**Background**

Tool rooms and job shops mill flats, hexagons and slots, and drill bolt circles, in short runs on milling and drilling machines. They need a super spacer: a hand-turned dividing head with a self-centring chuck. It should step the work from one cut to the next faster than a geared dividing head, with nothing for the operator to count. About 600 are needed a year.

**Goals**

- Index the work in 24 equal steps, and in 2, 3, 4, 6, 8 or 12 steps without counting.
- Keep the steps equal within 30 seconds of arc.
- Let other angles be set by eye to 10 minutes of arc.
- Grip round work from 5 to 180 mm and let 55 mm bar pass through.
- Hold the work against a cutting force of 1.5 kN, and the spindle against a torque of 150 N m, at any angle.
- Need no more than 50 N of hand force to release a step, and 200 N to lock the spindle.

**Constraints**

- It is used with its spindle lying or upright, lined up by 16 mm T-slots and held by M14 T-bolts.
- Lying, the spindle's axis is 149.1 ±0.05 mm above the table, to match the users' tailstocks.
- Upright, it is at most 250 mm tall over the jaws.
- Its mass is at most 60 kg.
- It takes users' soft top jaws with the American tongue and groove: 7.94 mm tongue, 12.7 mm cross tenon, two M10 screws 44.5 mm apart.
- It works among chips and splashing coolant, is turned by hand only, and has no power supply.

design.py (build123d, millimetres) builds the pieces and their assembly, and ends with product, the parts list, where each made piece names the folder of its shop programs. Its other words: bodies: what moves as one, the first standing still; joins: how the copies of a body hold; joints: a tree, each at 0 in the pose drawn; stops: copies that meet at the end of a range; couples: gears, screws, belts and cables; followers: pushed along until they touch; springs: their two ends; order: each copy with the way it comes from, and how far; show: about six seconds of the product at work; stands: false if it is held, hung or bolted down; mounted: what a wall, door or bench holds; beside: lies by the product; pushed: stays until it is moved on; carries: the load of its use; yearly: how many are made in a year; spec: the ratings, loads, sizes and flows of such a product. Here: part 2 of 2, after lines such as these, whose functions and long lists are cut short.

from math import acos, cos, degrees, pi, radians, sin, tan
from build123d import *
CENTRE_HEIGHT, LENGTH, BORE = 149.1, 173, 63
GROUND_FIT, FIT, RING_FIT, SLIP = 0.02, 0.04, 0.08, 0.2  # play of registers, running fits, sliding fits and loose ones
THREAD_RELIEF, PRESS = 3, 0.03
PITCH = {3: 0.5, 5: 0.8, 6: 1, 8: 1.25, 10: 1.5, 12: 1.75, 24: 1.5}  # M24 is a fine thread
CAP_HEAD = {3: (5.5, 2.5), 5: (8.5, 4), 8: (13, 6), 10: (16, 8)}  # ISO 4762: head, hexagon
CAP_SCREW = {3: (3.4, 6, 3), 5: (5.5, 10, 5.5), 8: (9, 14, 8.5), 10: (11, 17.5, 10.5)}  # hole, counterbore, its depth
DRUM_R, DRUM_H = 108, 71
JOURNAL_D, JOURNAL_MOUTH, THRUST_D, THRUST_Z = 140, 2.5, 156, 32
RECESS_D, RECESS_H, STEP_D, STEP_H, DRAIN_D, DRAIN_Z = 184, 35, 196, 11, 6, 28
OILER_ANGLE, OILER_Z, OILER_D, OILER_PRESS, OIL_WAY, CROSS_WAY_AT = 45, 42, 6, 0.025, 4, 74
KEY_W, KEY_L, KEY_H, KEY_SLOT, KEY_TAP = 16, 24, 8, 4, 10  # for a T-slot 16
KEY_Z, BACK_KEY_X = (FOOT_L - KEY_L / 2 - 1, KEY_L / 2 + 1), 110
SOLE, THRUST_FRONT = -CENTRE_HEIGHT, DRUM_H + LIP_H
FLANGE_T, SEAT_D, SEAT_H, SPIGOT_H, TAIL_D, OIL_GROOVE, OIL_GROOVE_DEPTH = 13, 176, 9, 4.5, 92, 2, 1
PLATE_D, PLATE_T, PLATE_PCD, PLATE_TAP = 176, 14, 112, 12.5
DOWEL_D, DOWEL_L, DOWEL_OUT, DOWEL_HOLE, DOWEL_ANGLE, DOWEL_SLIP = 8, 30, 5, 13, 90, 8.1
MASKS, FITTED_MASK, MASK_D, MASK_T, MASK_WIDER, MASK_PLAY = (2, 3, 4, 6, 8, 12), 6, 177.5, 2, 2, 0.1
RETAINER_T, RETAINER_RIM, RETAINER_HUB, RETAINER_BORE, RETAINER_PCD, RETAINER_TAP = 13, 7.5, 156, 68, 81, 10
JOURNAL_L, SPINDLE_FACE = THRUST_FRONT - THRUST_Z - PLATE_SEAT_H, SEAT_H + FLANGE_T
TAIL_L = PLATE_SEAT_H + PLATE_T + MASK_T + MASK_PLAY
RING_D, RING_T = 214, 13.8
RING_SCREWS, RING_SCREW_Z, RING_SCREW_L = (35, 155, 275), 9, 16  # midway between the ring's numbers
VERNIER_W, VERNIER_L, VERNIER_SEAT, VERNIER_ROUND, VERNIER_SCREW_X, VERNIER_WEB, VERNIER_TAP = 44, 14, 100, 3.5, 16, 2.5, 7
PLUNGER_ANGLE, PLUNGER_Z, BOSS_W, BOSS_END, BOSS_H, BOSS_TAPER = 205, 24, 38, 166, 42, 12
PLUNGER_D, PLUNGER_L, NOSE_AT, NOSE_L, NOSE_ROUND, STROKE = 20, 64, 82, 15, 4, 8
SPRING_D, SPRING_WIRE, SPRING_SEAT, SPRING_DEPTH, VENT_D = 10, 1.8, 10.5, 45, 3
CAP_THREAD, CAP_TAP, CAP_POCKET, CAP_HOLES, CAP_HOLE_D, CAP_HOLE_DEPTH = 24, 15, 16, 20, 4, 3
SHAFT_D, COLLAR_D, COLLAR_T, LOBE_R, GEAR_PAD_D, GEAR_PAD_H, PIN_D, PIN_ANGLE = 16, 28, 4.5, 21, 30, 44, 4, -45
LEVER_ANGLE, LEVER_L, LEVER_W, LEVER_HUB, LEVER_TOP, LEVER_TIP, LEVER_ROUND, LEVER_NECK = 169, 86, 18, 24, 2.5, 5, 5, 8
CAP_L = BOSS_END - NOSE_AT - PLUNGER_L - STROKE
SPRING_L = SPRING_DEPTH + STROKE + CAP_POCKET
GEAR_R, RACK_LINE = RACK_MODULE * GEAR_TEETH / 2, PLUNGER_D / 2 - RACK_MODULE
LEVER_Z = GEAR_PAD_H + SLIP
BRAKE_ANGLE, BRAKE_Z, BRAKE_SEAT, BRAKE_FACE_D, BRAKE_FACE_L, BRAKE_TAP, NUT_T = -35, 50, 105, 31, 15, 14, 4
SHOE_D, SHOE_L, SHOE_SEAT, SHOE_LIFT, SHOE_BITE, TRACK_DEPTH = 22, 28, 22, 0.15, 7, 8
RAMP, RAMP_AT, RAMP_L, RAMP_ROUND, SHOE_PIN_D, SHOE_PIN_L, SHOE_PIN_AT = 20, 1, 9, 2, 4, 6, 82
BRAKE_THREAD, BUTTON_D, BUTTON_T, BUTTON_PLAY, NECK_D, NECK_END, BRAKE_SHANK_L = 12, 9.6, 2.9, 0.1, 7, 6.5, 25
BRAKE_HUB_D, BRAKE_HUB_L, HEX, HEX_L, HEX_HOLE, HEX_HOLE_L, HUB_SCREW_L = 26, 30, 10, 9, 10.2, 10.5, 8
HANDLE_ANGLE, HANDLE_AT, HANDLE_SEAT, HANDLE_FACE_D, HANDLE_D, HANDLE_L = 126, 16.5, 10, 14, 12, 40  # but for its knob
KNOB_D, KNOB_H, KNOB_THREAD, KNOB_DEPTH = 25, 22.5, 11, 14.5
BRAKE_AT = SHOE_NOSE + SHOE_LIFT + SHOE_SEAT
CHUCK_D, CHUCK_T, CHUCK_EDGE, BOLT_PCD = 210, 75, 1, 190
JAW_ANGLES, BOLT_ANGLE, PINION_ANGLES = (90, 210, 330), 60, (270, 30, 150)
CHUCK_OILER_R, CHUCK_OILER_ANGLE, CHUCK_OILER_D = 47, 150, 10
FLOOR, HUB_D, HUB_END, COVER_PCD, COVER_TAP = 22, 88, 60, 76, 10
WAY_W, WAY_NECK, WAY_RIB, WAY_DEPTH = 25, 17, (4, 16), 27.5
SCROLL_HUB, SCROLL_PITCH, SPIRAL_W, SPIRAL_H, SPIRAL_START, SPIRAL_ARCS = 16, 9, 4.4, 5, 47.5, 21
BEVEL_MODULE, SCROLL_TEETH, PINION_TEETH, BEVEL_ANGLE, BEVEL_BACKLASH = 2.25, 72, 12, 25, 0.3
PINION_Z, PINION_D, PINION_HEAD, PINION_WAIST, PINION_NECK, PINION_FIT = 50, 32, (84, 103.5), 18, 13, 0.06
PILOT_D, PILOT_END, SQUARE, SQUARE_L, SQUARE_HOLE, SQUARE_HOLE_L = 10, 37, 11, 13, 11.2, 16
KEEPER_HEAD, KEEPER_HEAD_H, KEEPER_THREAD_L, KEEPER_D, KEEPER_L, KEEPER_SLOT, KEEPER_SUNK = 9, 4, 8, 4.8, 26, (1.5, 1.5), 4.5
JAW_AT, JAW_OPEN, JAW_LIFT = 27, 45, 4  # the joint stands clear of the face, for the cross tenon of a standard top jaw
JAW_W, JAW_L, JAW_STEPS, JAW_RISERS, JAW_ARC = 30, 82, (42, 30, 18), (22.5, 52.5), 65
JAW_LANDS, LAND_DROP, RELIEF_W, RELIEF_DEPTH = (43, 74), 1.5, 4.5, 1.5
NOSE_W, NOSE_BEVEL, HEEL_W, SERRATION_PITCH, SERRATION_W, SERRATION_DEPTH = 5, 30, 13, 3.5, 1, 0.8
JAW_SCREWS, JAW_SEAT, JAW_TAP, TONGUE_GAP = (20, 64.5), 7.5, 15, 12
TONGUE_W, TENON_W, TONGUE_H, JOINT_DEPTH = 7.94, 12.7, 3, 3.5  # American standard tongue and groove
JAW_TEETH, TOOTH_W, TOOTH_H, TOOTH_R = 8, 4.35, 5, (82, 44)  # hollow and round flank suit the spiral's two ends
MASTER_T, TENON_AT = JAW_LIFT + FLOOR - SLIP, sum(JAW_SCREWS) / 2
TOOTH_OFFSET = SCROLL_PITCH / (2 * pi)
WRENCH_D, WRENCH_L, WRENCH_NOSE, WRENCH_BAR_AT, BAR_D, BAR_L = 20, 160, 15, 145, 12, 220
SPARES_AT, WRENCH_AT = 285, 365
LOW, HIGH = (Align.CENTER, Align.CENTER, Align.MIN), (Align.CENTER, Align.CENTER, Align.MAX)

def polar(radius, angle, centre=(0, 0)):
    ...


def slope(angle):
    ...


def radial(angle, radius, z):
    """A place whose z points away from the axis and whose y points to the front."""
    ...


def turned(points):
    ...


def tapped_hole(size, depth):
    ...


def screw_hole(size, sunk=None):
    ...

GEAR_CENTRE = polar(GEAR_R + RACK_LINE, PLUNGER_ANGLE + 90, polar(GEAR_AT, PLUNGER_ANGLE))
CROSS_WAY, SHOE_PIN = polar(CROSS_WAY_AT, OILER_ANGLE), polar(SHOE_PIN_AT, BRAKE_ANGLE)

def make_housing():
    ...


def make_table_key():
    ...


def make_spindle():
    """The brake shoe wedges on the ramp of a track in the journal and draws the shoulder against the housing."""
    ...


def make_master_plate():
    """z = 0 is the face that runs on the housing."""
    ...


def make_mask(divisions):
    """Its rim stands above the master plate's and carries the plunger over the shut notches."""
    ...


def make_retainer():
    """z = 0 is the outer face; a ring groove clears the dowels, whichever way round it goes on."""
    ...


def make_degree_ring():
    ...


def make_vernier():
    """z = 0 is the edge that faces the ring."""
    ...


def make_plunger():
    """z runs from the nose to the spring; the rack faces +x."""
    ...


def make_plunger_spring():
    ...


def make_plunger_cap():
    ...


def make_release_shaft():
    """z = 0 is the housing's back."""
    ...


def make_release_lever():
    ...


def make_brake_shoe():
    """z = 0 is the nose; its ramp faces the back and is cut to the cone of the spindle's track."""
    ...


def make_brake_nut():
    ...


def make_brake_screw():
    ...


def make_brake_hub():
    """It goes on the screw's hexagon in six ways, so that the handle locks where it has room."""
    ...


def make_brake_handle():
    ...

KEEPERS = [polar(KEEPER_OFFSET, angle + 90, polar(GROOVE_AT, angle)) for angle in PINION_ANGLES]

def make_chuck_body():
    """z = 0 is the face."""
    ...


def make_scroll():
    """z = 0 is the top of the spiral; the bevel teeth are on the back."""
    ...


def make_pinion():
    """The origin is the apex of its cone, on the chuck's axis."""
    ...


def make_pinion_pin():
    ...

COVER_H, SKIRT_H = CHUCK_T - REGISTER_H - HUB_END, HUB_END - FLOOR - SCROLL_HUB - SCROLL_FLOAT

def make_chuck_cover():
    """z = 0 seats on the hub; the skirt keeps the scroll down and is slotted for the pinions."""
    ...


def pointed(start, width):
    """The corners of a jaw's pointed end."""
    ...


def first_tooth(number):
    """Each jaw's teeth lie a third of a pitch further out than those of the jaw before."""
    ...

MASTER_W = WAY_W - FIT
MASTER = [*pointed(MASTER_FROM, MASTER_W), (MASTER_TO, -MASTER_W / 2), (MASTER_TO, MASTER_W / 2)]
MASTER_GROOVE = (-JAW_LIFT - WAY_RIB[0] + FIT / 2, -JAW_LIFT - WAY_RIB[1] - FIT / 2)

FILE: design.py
def make_master_jaw(number):
    """x runs outward; z = 0 carries the top jaw."""
    with BuildSketch() as tooth:
        with Locations((TOOTH_W / 2 - TOOTH_R[1], TOOTH_OFFSET)):
            Circle(TOOTH_R[1])
        with Locations((-TOOTH_W / 2 - TOOTH_R[0], TOOTH_OFFSET)):
            Circle(TOOTH_R[0], mode=Mode.SUBTRACT)
        Rectangle(SCROLL_PITCH, MASTER_W, mode=Mode.INTERSECT)
    with BuildPart() as jaw:
        with BuildSketch(Plane.XY.offset(-MASTER_T)):
            with Locations(*[(first_tooth(number) + k * SCROLL_PITCH, 0) for k in range(JAW_TEETH)]):
                add(tooth.sketch)
            Polygon(*MASTER, align=None, mode=Mode.INTERSECT)
        extrude(amount=-TOOTH_H)
        with BuildSketch(Plane.XY.offset(TONGUE_H)):
            Polygon(*MASTER, align=None)
        extrude(amount=-TONGUE_H - MASTER_T)
        with BuildSketch(Plane.YZ):
            with Locations(((TONGUE_W - GROUND_FIT) / 2, 0)):
                Rectangle(WAY_W, TONGUE_H, align=Align.MIN)
            with Locations((WAY_NECK / 2 - SLIP, MASTER_GROOVE[1])):
                Rectangle(WAY_W, MASTER_GROOVE[0] - MASTER_GROOVE[1], align=Align.MIN)
            mirror(about=Plane.YZ)
        extrude(amount=JAW_L, mode=Mode.SUBTRACT)
        with Locations((TENON_AT, 0, -JOINT_DEPTH)):
            Box(TENON_W, WAY_W, JOINT_DEPTH + TONGUE_H, align=LOW, mode=Mode.SUBTRACT)
        with Locations(*[(x, 0, TONGUE_H) for x in JAW_SCREWS]):
            Box(TONGUE_GAP, WAY_W, TONGUE_H, align=HIGH, mode=Mode.SUBTRACT)
            tapped_hole(10, TONGUE_H + JAW_TAP)
    return jaw.part


HEEL_AT = JAW_L - (JAW_W - HEEL_W) / 2 * slope(NOSE_BEVEL)
TOP_JAW = [*pointed(0, JAW_W), (HEEL_AT, -JAW_W / 2), (JAW_L, -HEEL_W / 2), (JAW_L, HEEL_W / 2), (HEEL_AT, JAW_W / 2)]
JAW_CUTS = [  # the hollow cuts, as start, floor and width: lands, the low step and its relief
    (JAW_LANDS[0], JAW_STEPS[1] - LAND_DROP, JAW_ARC), (JAW_RISERS[1], JAW_STEPS[2], JAW_ARC),
    (JAW_RISERS[1], JAW_STEPS[2] - RELIEF_DEPTH, RELIEF_W), (JAW_LANDS[1], JAW_STEPS[2] - LAND_DROP, JAW_ARC),
]
SERRATIONS = [k * SERRATION_PITCH for k in range(1, int(JAW_STEPS[0] / SERRATION_PITCH))]


def make_top_jaw():
    """x runs outward; z = 0 lies on the master jaw."""
    with BuildPart() as jaw:
        with BuildSketch():
            Polygon(*TOP_JAW, align=None)
        extrude(amount=JAW_STEPS[0])
        for floor, width in ((JAW_STEPS[1], JAW_L), (JAW_STEPS[1] - RELIEF_DEPTH, RELIEF_W)):
            with Locations((JAW_RISERS[0], 0, floor)):
                Box(width, JAW_W, JAW_STEPS[0], align=(Align.MIN, Align.CENTER, Align.MIN), mode=Mode.SUBTRACT)
        for start, floor, width in JAW_CUTS:
            with BuildSketch(Plane.XY.offset(floor)), Locations((start + JAW_ARC, 0)):
                Circle(JAW_ARC)
                if width < JAW_ARC:
                    Circle(JAW_ARC - width, mode=Mode.SUBTRACT)
            extrude(amount=JAW_STEPS[0], mode=Mode.SUBTRACT)
        with Locations(*[(0, 0, z) for z in SERRATIONS]):
            Box(2 * SERRATION_DEPTH, JAW_W, SERRATION_W, mode=Mode.SUBTRACT)
        Box(2 * JAW_L, TONGUE_W, JOINT_DEPTH, align=LOW, mode=Mode.SUBTRACT)
        with Locations((TENON_AT, 0, -TONGUE_H)):
            Box(TENON_W - GROUND_FIT, JAW_W, TONGUE_H, align=LOW)
            Box(TENON_W, TONGUE_W, TONGUE_H, align=LOW, mode=Mode.SUBTRACT)
        with Locations(*[(x, 0, JAW_STEPS[0]) for x in JAW_SCREWS]):
            screw_hole(10, JAW_STEPS[0] - JAW_SEAT)
    return jaw.part


WRENCH = [
    (0, 0), (WRENCH_NOSE / 2, 0, 1), (WRENCH_NOSE / 2, 2 * SQUARE_L), (WRENCH_D / 2, 3 * SQUARE_L), (WRENCH_D / 2, WRENCH_L, 1.5), (0, WRENCH_L),
]
BAR_HALF = [((BAR_D + PRESS) / 2, WRENCH_D / 2), ((BAR_D - SLIP) / 2, WRENCH_D / 2 + 2), ((BAR_D - SLIP) / 2, BAR_L / 2, 1), (0, BAR_L / 2)]
BAR = [*[(r, -z, *edge) for r, z, *edge in BAR_HALF[::-1]], *BAR_HALF]  # tight only in the middle


def make_chuck_key():
    with BuildPart() as key:
        add(turned(WRENCH))
        with BuildSketch():
            Circle(WRENCH_D / 2)
            Rectangle(SQUARE - SLIP, SQUARE - SLIP, mode=Mode.SUBTRACT)
        extrude(amount=SQUARE_L + 1, mode=Mode.SUBTRACT)
        with Locations(radial(0, 0, WRENCH_BAR_AT)):
            Hole(BAR_D / 2)
    return key.part


def make_key_bar():
    return turned(BAR)


# ---------------------------------------------------------------- bought pieces

def make_cap_screw(size, length):
    """ISO 4762."""
    head, key = CAP_HEAD[size]
    with BuildPart() as screw:
        add(turned([(0, -length), (size / 2, -length, 0.06 * size), (size / 2, 0), (head / 2, 0), (head / 2, size, 0.1 * size), (0, size)]))
        with BuildSketch(Plane.XY.offset(size)):
            RegularPolygon(key / 2, 6, major_radius=False)
        extrude(amount=-0.55 * size, mode=Mode.SUBTRACT)
    return screw.part


def make_set_screw(length):
    """ISO 4026, M5."""
    with BuildPart() as screw:
        add(turned([(0, -length), (2.5, -length, 0.6), (2.5, 0), (0, 0)]))
        with BuildSketch():
            RegularPolygon(1.25, 6, major_radius=False)
        extrude(amount=-3, mode=Mode.SUBTRACT)
    return screw.part


def make_dowel(d, length):
    """ISO 2338."""
    return turned([(0, 0), (d / 2, 0, d / 10), (d / 2, length, d / 10), (0, length)])


SPRING_PIN_D = 4  # nominal diameter: that of the drilled hole
SPRING_PIN_L = 24  # length
SPRING_PIN_WALL = 0.8  # wall thickness
SPRING_PIN_CHAMFER = 0.75  # length of the tapered ends
SPRING_PIN_SLOT = 0.48  # slot width, fitted


def make_spring_pin_pin():
    with BuildPart() as pin:
        with Locations((0, 0, -SPRING_PIN_L / 2)):
            Cylinder(SPRING_PIN_D / 2, SPRING_PIN_L)
            chamfer(pin.edges().filter_by(GeomType.CIRCLE), SPRING_PIN_CHAMFER, 0.5 * SPRING_PIN_WALL)
            Cylinder(SPRING_PIN_D / 2 - SPRING_PIN_WALL, SPRING_PIN_L, mode=Mode.SUBTRACT)
        with Locations((0, -SPRING_PIN_D / 2, -SPRING_PIN_L / 2)):
            Box(SPRING_PIN_SLOT, SPRING_PIN_D, SPRING_PIN_L, mode=Mode.SUBTRACT)
    return pin.part


def make_oiler(d):
    """A press-in oiler: a thin cup whose mouth a sprung ball shuts."""
    r, wall = (d + OILER_PRESS) / 2, 0.05 * d
    with BuildPart() as oiler:
        add(turned([(r - wall, -d), (r, -d, wall / 2), (r, 0, wall), (0.2 * d, 0), (0.2 * d, -2 * wall), (r - wall, -2 * wall)]))
        with Locations((0, 0, -0.26 * d)):
            Sphere(0.26 * d)
    return oiler.part


def make_ball_knob():
    with BuildPart() as knob:
        with Locations((0, 0, KNOB_H - KNOB_D / 2)):
            Sphere(KNOB_D / 2)
        split(bisect_by=Plane.XY)
        Hole(4, KNOB_DEPTH)
    return knob.part


# ---------------------------------------------------------------- places

AXIS = Location((0, LENGTH, KEY_H - KEY_SLOT + CENTRE_HEIGHT), (90, 0, 0))  # the housing's back; the keys stand on the floor
FLIP = Rot(X=180)
ON_SPINDLE = AXIS * Pos(Z=THRUST_FRONT)
ON_PLATE = AXIS * Pos(Z=THRUST_Z) * Rot(Z=PLUNGER_ANGLE)
ON_RETAINER = ON_SPINDLE * Pos(Z=-JOURNAL_L - TAIL_L - RETAINER_T) * FLIP
ON_RING = ON_SPINDLE * Pos(Z=SEAT_H - RING_T)
ON_CHUCK = AXIS * Pos(Z=LENGTH)
ON_PLUNGER = AXIS * radial(PLUNGER_ANGLE, NOSE_AT, PLUNGER_Z)
ON_SPRING = ON_PLUNGER * Pos(Z=PLUNGER_L - SPRING_DEPTH)
ON_SHAFT = AXIS * Pos(GEAR_CENTRE) * Rot(Z=LEVER_ANGLE)
ON_BRAKE = AXIS * radial(BRAKE_ANGLE, BRAKE_AT, BRAKE_Z)
ON_NUT = AXIS * radial(BRAKE_ANGLE, BRAKE_SEAT, BRAKE_Z)
ON_HUB = ON_BRAKE * Pos(Z=BRAKE_SHANK_L) * Rot(Z=HANDLE_ANGLE)
ON_HUB_SCREW = ON_HUB * radial(-90, (HEX - RING_FIT) / 2 + HUB_SCREW_L, HEX_L / 2)
ON_HANDLE = ON_HUB * radial(0, HANDLE_SEAT, HANDLE_AT)
ON_PIN = ON_SHAFT * radial(PIN_ANGLE, LEVER_HUB / 2, LEVER_Z + LEVER_W / 2)
ON_OILER = AXIS * radial(OILER_ANGLE, DRUM_R, OILER_Z)
ON_VERNIER_SCREWS = AXIS * radial(90, VERNIER_SEAT + VERNIER_WEB, DRUM_H - VERNIER_L / 2)
ON_KEYS = [AXIS * radial(-90, CENTRE_HEIGHT + KEY_H - KEY_SLOT, z) for z in KEY_Z]
ON_RING_SCREWS = [ON_RING * radial(angle, (SEAT_D - RING_FIT) / 2 + RING_SCREW_L, RING_SCREW_Z) for angle in RING_SCREWS]
ON_PINIONS = [ON_CHUCK * radial(angle, 0, -PINION_Z) for angle in PINION_ANGLES]
ON_JAWS = [ON_CHUCK * Rot(Z=angle) * Pos(JAW_AT, 0, JAW_LIFT) for angle in JAW_ANGLES]
SPARES = [n for n in MASKS if n != FITTED_MASK]
ON_SPARES = [Pos(0, SPARES_AT, k * MASK_T) for k in range(len(SPARES))]
ON_WRENCH = Location((0, WRENCH_AT, len(SPARES) * MASK_T + WRENCH_D / 2), (90, 0, 0))

if __name__ == "__main__":
    top_jaw, pinion, pinion_pin, table_key = make_top_jaw(), make_pinion(), make_pinion_pin(), make_table_key()
    assembly = Compound(children=[
        AXIS * make_housing(),  # Housing-1
        *[place * table_key for place in ON_KEYS],  # Table key
        *[place * Pos(Z=-CAP_SCREW[5][2]) * make_cap_screw(5, 10) for place in ON_KEYS],  # Key screw
        ON_OILER * make_oiler(OILER_D),  # Journal oiler-1
        AXIS * Pos(Z=DRUM_H) * make_vernier(),  # Vernier-1
        *[ON_VERNIER_SCREWS * place * make_cap_screw(3, 8) for place in PolarLocations(VERNIER_SCREW_X, 2)],  # Vernier screw
        ON_SPINDLE * make_spindle(),  # Spindle-1
        ON_RING * make_degree_ring(),  # Degree ring-1
        *[place * make_set_screw(RING_SCREW_L) for place in ON_RING_SCREWS],  # Ring screw
        ON_PLATE * make_master_plate(),  # Master plate-1
        *[ON_PLATE * place * Pos(Z=CAP_SCREW[8][2] - PLATE_T) * FLIP * make_cap_screw(8, 16) for place in PolarLocations(PLATE_PCD / 2, 6)],  # Plate screw
        *[ON_PLATE * place * Pos(Z=-PLATE_T - DOWEL_OUT) * make_dowel(DOWEL_D, DOWEL_L) for place in PolarLocations(PLATE_PCD / 2, 2, DOWEL_ANGLE)],  # Dowel
        ON_PLATE * Pos(Z=-PLATE_T - MASK_T) * make_mask(FITTED_MASK),  # Mask 6-1
        ON_RETAINER * make_retainer(),  # Retainer-1
        *[ON_RETAINER * place * Pos(Z=-CAP_SCREW[5][2]) * make_cap_screw(5, 16) for place in PolarLocations(RETAINER_PCD / 2, 3)],  # Retainer screw
        ON_PLUNGER * make_plunger(),  # Plunger-1
        ON_SPRING * make_plunger_spring(),  # Plunger spring-1
        ON_PLUNGER * Pos(Z=BOSS_END - NOSE_AT) * make_plunger_cap(),  # Plunger cap-1
        ON_SHAFT * make_release_shaft(),  # Release shaft-1
        ON_SHAFT * Pos(Z=LEVER_Z) * make_release_lever(),  # Release lever-1
        ON_PIN * make_spring_pin_pin(),  # Lever pin-1
        AXIS * Pos(*SHOE_PIN, RECESS_H) * make_dowel(SHOE_PIN_D, SHOE_PIN_L),  # Shoe pin-1
        ON_BRAKE * Pos(Z=-SHOE_SEAT) * make_brake_shoe(),  # Brake shoe-1
        ON_NUT * make_brake_nut(),  # Brake nut-1
        ON_BRAKE * Rot(Z=HANDLE_ANGLE) * make_brake_screw(),  # Brake screw-1
        ON_HUB * make_brake_hub(),  # Brake hub-1
        ON_HUB_SCREW * make_set_screw(HUB_SCREW_L),  # Hub screw-1
        ON_HANDLE * make_brake_handle(),  # Brake handle-1
        ON_HANDLE * Pos(Z=HANDLE_L) * make_ball_knob(),  # Ball knob-1
        ON_CHUCK * make_chuck_body(),  # Chuck body-1
        *[ON_CHUCK * place * Pos(Z=-CAP_SCREW[10][2]) * make_cap_screw(10, 75) for place in PolarLocations(BOLT_PCD / 2, 3, BOLT_ANGLE)],  # Chuck screw
        ON_CHUCK * Pos(polar(CHUCK_OILER_R, CHUCK_OILER_ANGLE)) * make_oiler(CHUCK_OILER_D),  # Chuck oiler-1
        ON_CHUCK * Pos(Z=-FLOOR) * make_scroll(),  # Scroll-1
        *[place * pinion for place in ON_PINIONS],  # Pinion
        *[ON_CHUCK * Pos(x, y, KEEPER_SUNK - CHUCK_T) * FLIP * pinion_pin for x, y in KEEPERS],  # Pinion pin
        ON_CHUCK * Pos(Z=-HUB_END) * make_chuck_cover(),  # Chuck cover-1
        *[ON_CHUCK * Pos(*polar(COVER_PCD / 2, angle), CAP_SCREW[5][2] - HUB_END - COVER_H) * FLIP * make_cap_screw(5, 12) for angle in JAW_ANGLES],  # Cover screw
        ON_JAWS[0] * make_master_jaw(1),  # Master jaw 1-1
        ON_JAWS[1] * make_master_jaw(2),  # Master jaw 2-1
        ON_JAWS[2] * make_master_jaw(3),  # Master jaw 3-1
        *[place * top_jaw for place in ON_JAWS],  # Top jaw
        *[place * Pos(x, 0, JAW_SEAT) * make_cap_screw(10, 20) for place in ON_JAWS for x in JAW_SCREWS],  # Jaw screw
        ON_SPARES[0] * make_mask(2),  # Mask 2-1
        ON_SPARES[1] * make_mask(3),  # Mask 3-1
        ON_SPARES[2] * make_mask(4),  # Mask 4-1
        ON_SPARES[3] * make_mask(8),  # Mask 8-1
        ON_SPARES[4] * make_mask(12),  # Mask 12-1
        ON_WRENCH * make_chuck_key(),  # Chuck key-1
        ON_WRENCH * radial(0, 0, WRENCH_BAR_AT) * make_key_bar(),  # Key bar-1
    ])


def at(place):
    return list(place.position)


def along(place, way=(0, 0, 1)):
    return list((place * Pos(way)).position - place.position)


def copies(name, count):
    return [f"{name}-{k + 1}" for k in range(count)]


def made(name, material, finish, *threads):
    return {name: {"folder": name.lower().replace(" ", "_"), "material": material, "finish": finish, "threads": list(threads)}}


def thread(size, place, length, male=True):
    return {"male": male, "d": size, "pitch": PITCH[size], "from": at(place), "to": at(place * Pos(Z=length))}


def joint(name, kind, on, place, way=(0, 0, 1), **more):
    return {"name": name, "type": kind, "on": on, "moves": name, "at": at(place), "axis": along(place, way), **more}


def put(names, way, travel):
    return {"put": [names] if isinstance(names, str) else names, "from": way, "travel": travel}


CASE_STEEL, FREE_STEEL, IRON = "case-hardening steel 16MnCr5", "free-cutting steel 11SMnPb30", "cast iron"
FRONT, BACK, UP, DOWN = [0, -1, 0], [0, 1, 0], [0, 0, 1], [0, 0, -1]
RELEASE, BRAKE_TURN = degrees(STROKE / GEAR_R), 360 * SHOE_LIFT / PITCH[BRAKE_THREAD]
JAW_RANGE = (NOSE_W / 2 * slope(NOSE_BEVEL) - JAW_AT, JAW_OPEN - JAW_AT)
KEY_TURN = 360 / SCROLL_PITCH * SCROLL_TEETH / PINION_TEETH  # degrees of the key for 1 mm of the jaws
SPARE_MASKS, THREE = [f"Mask {n}-1" for n in SPARES], (1, 2, 3)

product = {
    "name": "Super spacer with three-jaw chuck",
    "yearly": 600,
    "pieces": {
        **made("Housing", IRON, "#3b393b paint", thread(CAP_THREAD, radial(PLUNGER_ANGLE, BOSS_END, PLUNGER_Z), -CAP_TAP, False),
               thread(CAP_THREAD, radial(BRAKE_ANGLE, BRAKE_SEAT, BRAKE_Z), -BRAKE_TAP, False)),
        **made("Table key", "steel C45", "steel"),
        **made("Vernier", "steel C45", "chrome"),
        # The spindle's bar comes hardened and tempered to 30 HRC
        **made("Spindle", "alloy steel 42CrMo4", "steel"),
        **made("Degree ring", "steel C45", "chrome"),
        **made("Master plate", CASE_STEEL, "steel"),
        **{name: piece for n in MASKS for name, piece in made(f"Mask {n}", "spring steel", "blackened steel").items()},
        **made("Retainer", IRON, "cast iron"),
        **made("Plunger", CASE_STEEL, "steel"),
        **made("Plunger spring", "spring steel", "spring steel"),
        **made("Plunger cap", FREE_STEEL, "blackened steel", thread(CAP_THREAD, Pos(Z=-CAP_L), CAP_L - THREAD_RELIEF)),
        **made("Release shaft", "alloy steel 42CrMo4", "blackened steel"),
        **made("Release lever", "steel C45", "chrome"),
        **made("Brake shoe", "phosphor bronze", "bronze"),
        **made("Brake nut", "phosphor bronze", "bronze", thread(CAP_THREAD, Pos(Z=-CAP_L), CAP_L - THREAD_RELIEF),
               thread(BRAKE_THREAD, Pos(Z=-CAP_L), CAP_L + NUT_T, False)),
        **made("Brake screw", "alloy steel 42CrMo4", "blackened steel", thread(BRAKE_THREAD, Pos(Z=NECK_END), BRAKE_SHANK_L - NECK_END)),
        **made("Brake hub", "steel C45", "blackened steel"),
        **made("Brake handle", "alloy steel 42CrMo4", "blackened steel", thread(8, Pos(Z=HANDLE_L + THREAD_RELIEF), KNOB_THREAD - THREAD_RELIEF)),
        **made("Chuck body", "cast iron GJL-300", "steel", *[thread(6, Pos(x, y, KEEPER_SUNK - CHUCK_T), KEEPER_THREAD_L + 2, False) for x, y in KEEPERS]),
        **made("Scroll", "alloy steel 42CrMo4", "steel"),
        **made("Pinion", CASE_STEEL, "blackened steel"),
        **made("Pinion pin", FREE_STEEL, "blackened steel", thread(6, Pos(Z=-KEEPER_THREAD_L), KEEPER_THREAD_L - 2)),
        **made("Chuck cover", IRON, "cast iron"),
        **{name: piece for n in THREE for name, piece in made(f"Master jaw {n}", CASE_STEEL, "steel").items()},
        # The gripping faces get a last skim in the assembled chuck, clamped on a ring, and the jaws are then numbered
        **made("Top jaw", CASE_STEEL, "steel"),
        **made("Chuck key", "alloy steel 42CrMo4", "blackened steel"),
        **made("Key bar", "alloy steel 42CrMo4", "blackened steel"),
        **{name: {"bought": size, "finish": "blackened steel"} for name, size in {
            "Key screw": "ISO4762 M5x10", "Vernier screw": "ISO4762 M3x8", "Ring screw": "ISO4026 M5x16", "Plate screw": "ISO4762 M8x16",
            "Retainer screw": "ISO4762 M5x16", "Chuck screw": "ISO4762 M10x75", "Cover screw": "ISO4762 M5x12", "Jaw screw": "ISO4762 M10x20",
            "Hub screw": "ISO4026 M5x8"}.items()},
        "Dowel": {"bought": "ISO2338 8x30"},
        "Shoe pin": {"bought": "ISO2338 4x6"},
        "Lever pin": {"bought": "slotted spring pin ISO 8752 4 x 24, heavy duty, 11.24 kN", "material": "spring steel", "finish": "oiled spring steel", "grams": 1.4},
        "Journal oiler": {"bought": "press-in ball oiler 6 x 6", "material": "steel", "finish": "zinc steel", "grams": 0.4},
        "Chuck oiler": {"bought": "press-in ball oiler 10 x 10", "material": "steel", "finish": "zinc steel", "grams": 1.9},
        "Ball knob": {"bought": "ball knob DIN 319, 25 mm, M8 steel insert, black", "material": "phenolic plastic", "finish": "polished black plastic", "grams": 10.2,
                      "threads": [thread(8, Pos(), KNOB_THREAD, False)]},
    },
    "bodies": {
        "frame": ["Housing-1"],
        "spindle": ["Spindle-1", "Degree ring-1", *copies("Ring screw", 3), "Master plate-1", *copies("Plate screw", 6), *copies("Dowel", 2),
                    f"Mask {FITTED_MASK}-1", "Retainer-1", *copies("Retainer screw", 3), "Chuck body-1", *copies("Chuck screw", 3), "Chuck oiler-1",
                    *copies("Pinion pin", 3), "Chuck cover-1", *copies("Cover screw", 3)],
        "plunger": ["Plunger-1"],
        "release": ["Release shaft-1", "Release lever-1", "Lever pin-1"],
        "brake": ["Brake screw-1", "Brake hub-1", "Hub screw-1", "Brake handle-1", "Ball knob-1"],
        "shoe": ["Brake shoe-1"],
        "scroll": ["Scroll-1"],
        **{f"pinion {n}": [f"Pinion-{n}"] for n in THREE},
        **{f"jaw {n}": [f"Master jaw {n}-1", f"Top jaw-{n}", f"Jaw screw-{2 * n - 1}", f"Jaw screw-{2 * n}"] for n in THREE},
    },
    "joins": [
        ["Journal oiler-1", "Housing-1", "press"], ["Chuck oiler-1", "Chuck body-1", "press"], ["Key bar-1", "Chuck key-1", "press"],
        ["Lever pin-1", "Release lever-1", "press"], ["Lever pin-1", "Release shaft-1", "press"], ["Brake handle-1", "Brake hub-1", "press"],
        *[[dowel, "Master plate-1", "press"] for dowel in copies("Dowel", 2)], ["Shoe pin-1", "Housing-1", "press"],
    ],
    "joints": [
        joint("spindle", "hinge", "frame", ON_SPINDLE, after={"release": RELEASE}, holds_by=["Plunger-1", "Master plate-1"]),
        joint("release", "hinge", "frame", ON_SHAFT, range=[0, RELEASE]),
        joint("plunger", "slide", "frame", ON_PLUNGER, range=[0, STROKE]),
        # The range ends where the shoe touches; play and spring of the parts take about 35 degrees more to lock
        joint("brake", "screw", "frame", ON_BRAKE, (0, 0, -1), pitch=PITCH[BRAKE_THREAD], range=[0, BRAKE_TURN]),
        joint("shoe", "slide", "frame", ON_BRAKE, (0, 0, -1), range=[0, SHOE_LIFT]),
        joint("pinion 1", "hinge", "spindle", ON_PINIONS[0], range=[KEY_TURN * end for end in JAW_RANGE]),
        joint("scroll", "hinge", "spindle", ON_CHUCK),
        *[joint(f"pinion {n}", "hinge", "spindle", ON_PINIONS[n - 1]) for n in (2, 3)],
        # No stop ends the opening: with the top jaws turned round this range grips up to 214, and beyond it the jaws wind out
        *[joint(f"jaw {n}", "slide", "spindle", ON_JAWS[n - 1], (1, 0, 0), range=list(JAW_RANGE), comes_out=True) for n in THREE],
    ],
    "stops": [
        {"joint": "plunger", "at": 0, "between": ["Plunger-1", "Master plate-1"]},
        {"joint": "plunger", "at": STROKE, "between": ["Plunger-1", "Plunger cap-1"]},
        {"joint": "shoe", "at": SHOE_LIFT, "between": ["Brake shoe-1", "Spindle-1"]},
        {"joint": "pinion 1", "at": KEY_TURN * JAW_RANGE[0], "between": ["Top jaw-1", "Top jaw-2"]},
    ],
    "couples": [
        {"follows": "plunger", "drive": "release", "ratio": radians(GEAR_R), "between": ["Plunger-1", "Release shaft-1"]},
        {"follows": "scroll", "drive": "pinion 1", "ratio": -PINION_TEETH / SCROLL_TEETH, "between": ["Scroll-1", "Pinion-1"]},
        *[{"follows": f"pinion {n}", "drive": "scroll", "ratio": -SCROLL_TEETH / PINION_TEETH, "between": [f"Pinion-{n}", "Scroll-1"]} for n in (2, 3)],
        *[{"follows": f"jaw {n}", "drive": "scroll", "ratio": -SCROLL_PITCH / 360, "between": [f"Master jaw {n}-1", "Scroll-1"]} for n in THREE],
    ],
    # The screw's button pushes the shoe and draws it back
    "followers": [{"joint": "shoe", "between": ["Brake shoe-1", "Brake screw-1"], "pushed": True}],
    "springs": [{"copy": "Plunger spring-1", "from": ["plunger", at(ON_SPRING)], "to": ["frame", at(ON_SPRING * Pos(Z=SPRING_L))]}],
    "order": [
        {"group": "chuck", "steps": [
            {"put": ["Chuck body-1"]},
            *[put(f"Master jaw {n}-1", along(ON_JAWS[n - 1], (1, 0, 0)), 85) for n in THREE],
            put("Scroll-1", BACK, 60),
            *[put(f"Pinion-{n}", along(ON_PINIONS[n - 1]), 75) for n in THREE],
            put(copies("Pinion pin", 3), BACK, 35), put("Chuck cover-1", BACK, 45), put(copies("Cover screw", 3), BACK, 35),
            put("Chuck oiler-1", FRONT, 15), put(copies("Top jaw", 3), FRONT, 15), put(copies("Jaw screw", 6), FRONT, 60)]},
        {"group": "spindle", "steps": [
            {"put": ["Spindle-1"]}, put("Degree ring-1", BACK, 75),
            *[put(f"Ring screw-{n}", along(ON_RING_SCREWS[n - 1]), 25) for n in THREE]]},
        {"group": "plate", "steps": [{"put": ["Master plate-1"]}, put(copies("Dowel", 2), BACK, 30)]},
        {"group": "brake", "steps": [
            {"put": ["Brake nut-1"]}, put("Brake screw-1", along(ON_BRAKE), 30), put("Brake shoe-1", along(ON_BRAKE, (1, 0, 0)), 30)]},
        {"group": "handle", "steps": [
            {"put": ["Brake hub-1"]}, put("Brake handle-1", along(ON_HANDLE), 25), put("Ball knob-1", along(ON_HANDLE), 15)]},
        {"put": ["Housing-1"]},
        put("Journal oiler-1", along(ON_OILER), 15), put("Shoe pin-1", BACK, 45),
        put("Vernier-1", UP, 15), put(copies("Vernier screw", 2), UP, 20),
        put("@spindle", FRONT, 140),
        put("@plate", BACK, 50), put(copies("Plate screw", 6), BACK, 55),
        put("Plunger-1", along(ON_PLUNGER), 95), put("Plunger spring-1", along(ON_PLUNGER), 75), put("Plunger cap-1", along(ON_PLUNGER), 25),
        put("Release shaft-1", BACK, 70), put("Release lever-1", FRONT, 25), put("Lever pin-1", along(ON_PIN), 30),
        put("@brake", along(ON_BRAKE), 60), put("@handle", along(ON_BRAKE), HEX_L), put("Hub screw-1", along(ON_HUB_SCREW), 10),
        put(f"Mask {FITTED_MASK}-1", BACK, 25), put("Retainer-1", BACK, 25), put(copies("Retainer screw", 3), BACK, 30),
        put("@chuck", FRONT, 60), put(copies("Chuck screw", 3), FRONT, 90),
        put(copies("Table key", 2), DOWN, 15), put(copies("Key screw", 2), DOWN, 20),
        *[put(mask, UP, 10) for mask in SPARE_MASKS],
        {"group": "key", "steps": [{"put": ["Chuck key-1"]}, put("Key bar-1", [1, 0, 0], BAR_L / 2 + WRENCH_D)]},
        put("@key", UP, 30),
    ],
    "show": [
        {"move": {"pinion 1": -12 * KEY_TURN}, "seconds": 1.8},
        {"move": {"release": RELEASE}, "seconds": 0.5},
        {"move": {"spindle": 360 / FITTED_MASK}, "seconds": 1},
        {"move": {"release": 0}, "seconds": 0.4},
        {"move": {"brake": BRAKE_TURN}, "seconds": 0.6},
        {"move": {"pinion 1": 12 * KEY_TURN}, "seconds": 1.8},
    ],
    "stands": False,
    "mounted": ["Housing-1"],
    "beside": [*SPARE_MASKS, "Chuck key-1", "Key bar-1"],
    "carries": [{"on": copies("Top jaw", 3), "newtons": 2000}],
    "spec": {
        "grams": 50000,
        "mates": [["Table key-1", "T-slot 16 key"], ["Spindle-1", f"PCD {BOLT_PCD}"]],
        "work": [{"drive": "release", "by": "hand", "out": "plunger", "travel": STROKE},
                 {"drive": "brake", "by": "hand", "out": "shoe", "travel": SHOE_LIFT, "newtons": 6500},
                 {"drive": "pinion 1", "by": "arm", "out": "jaw 1", "travel": JAW_RANGE[1] - JAW_RANGE[0], "newtons": 10300, "rated": 110000}],
        "loads": [{"joint": "pinion 1", "newton_metres": 110}, {"joint": "spindle", "newton_metres": 200}, {"joint": "brake", "newton_metres": 13}],
    },
}
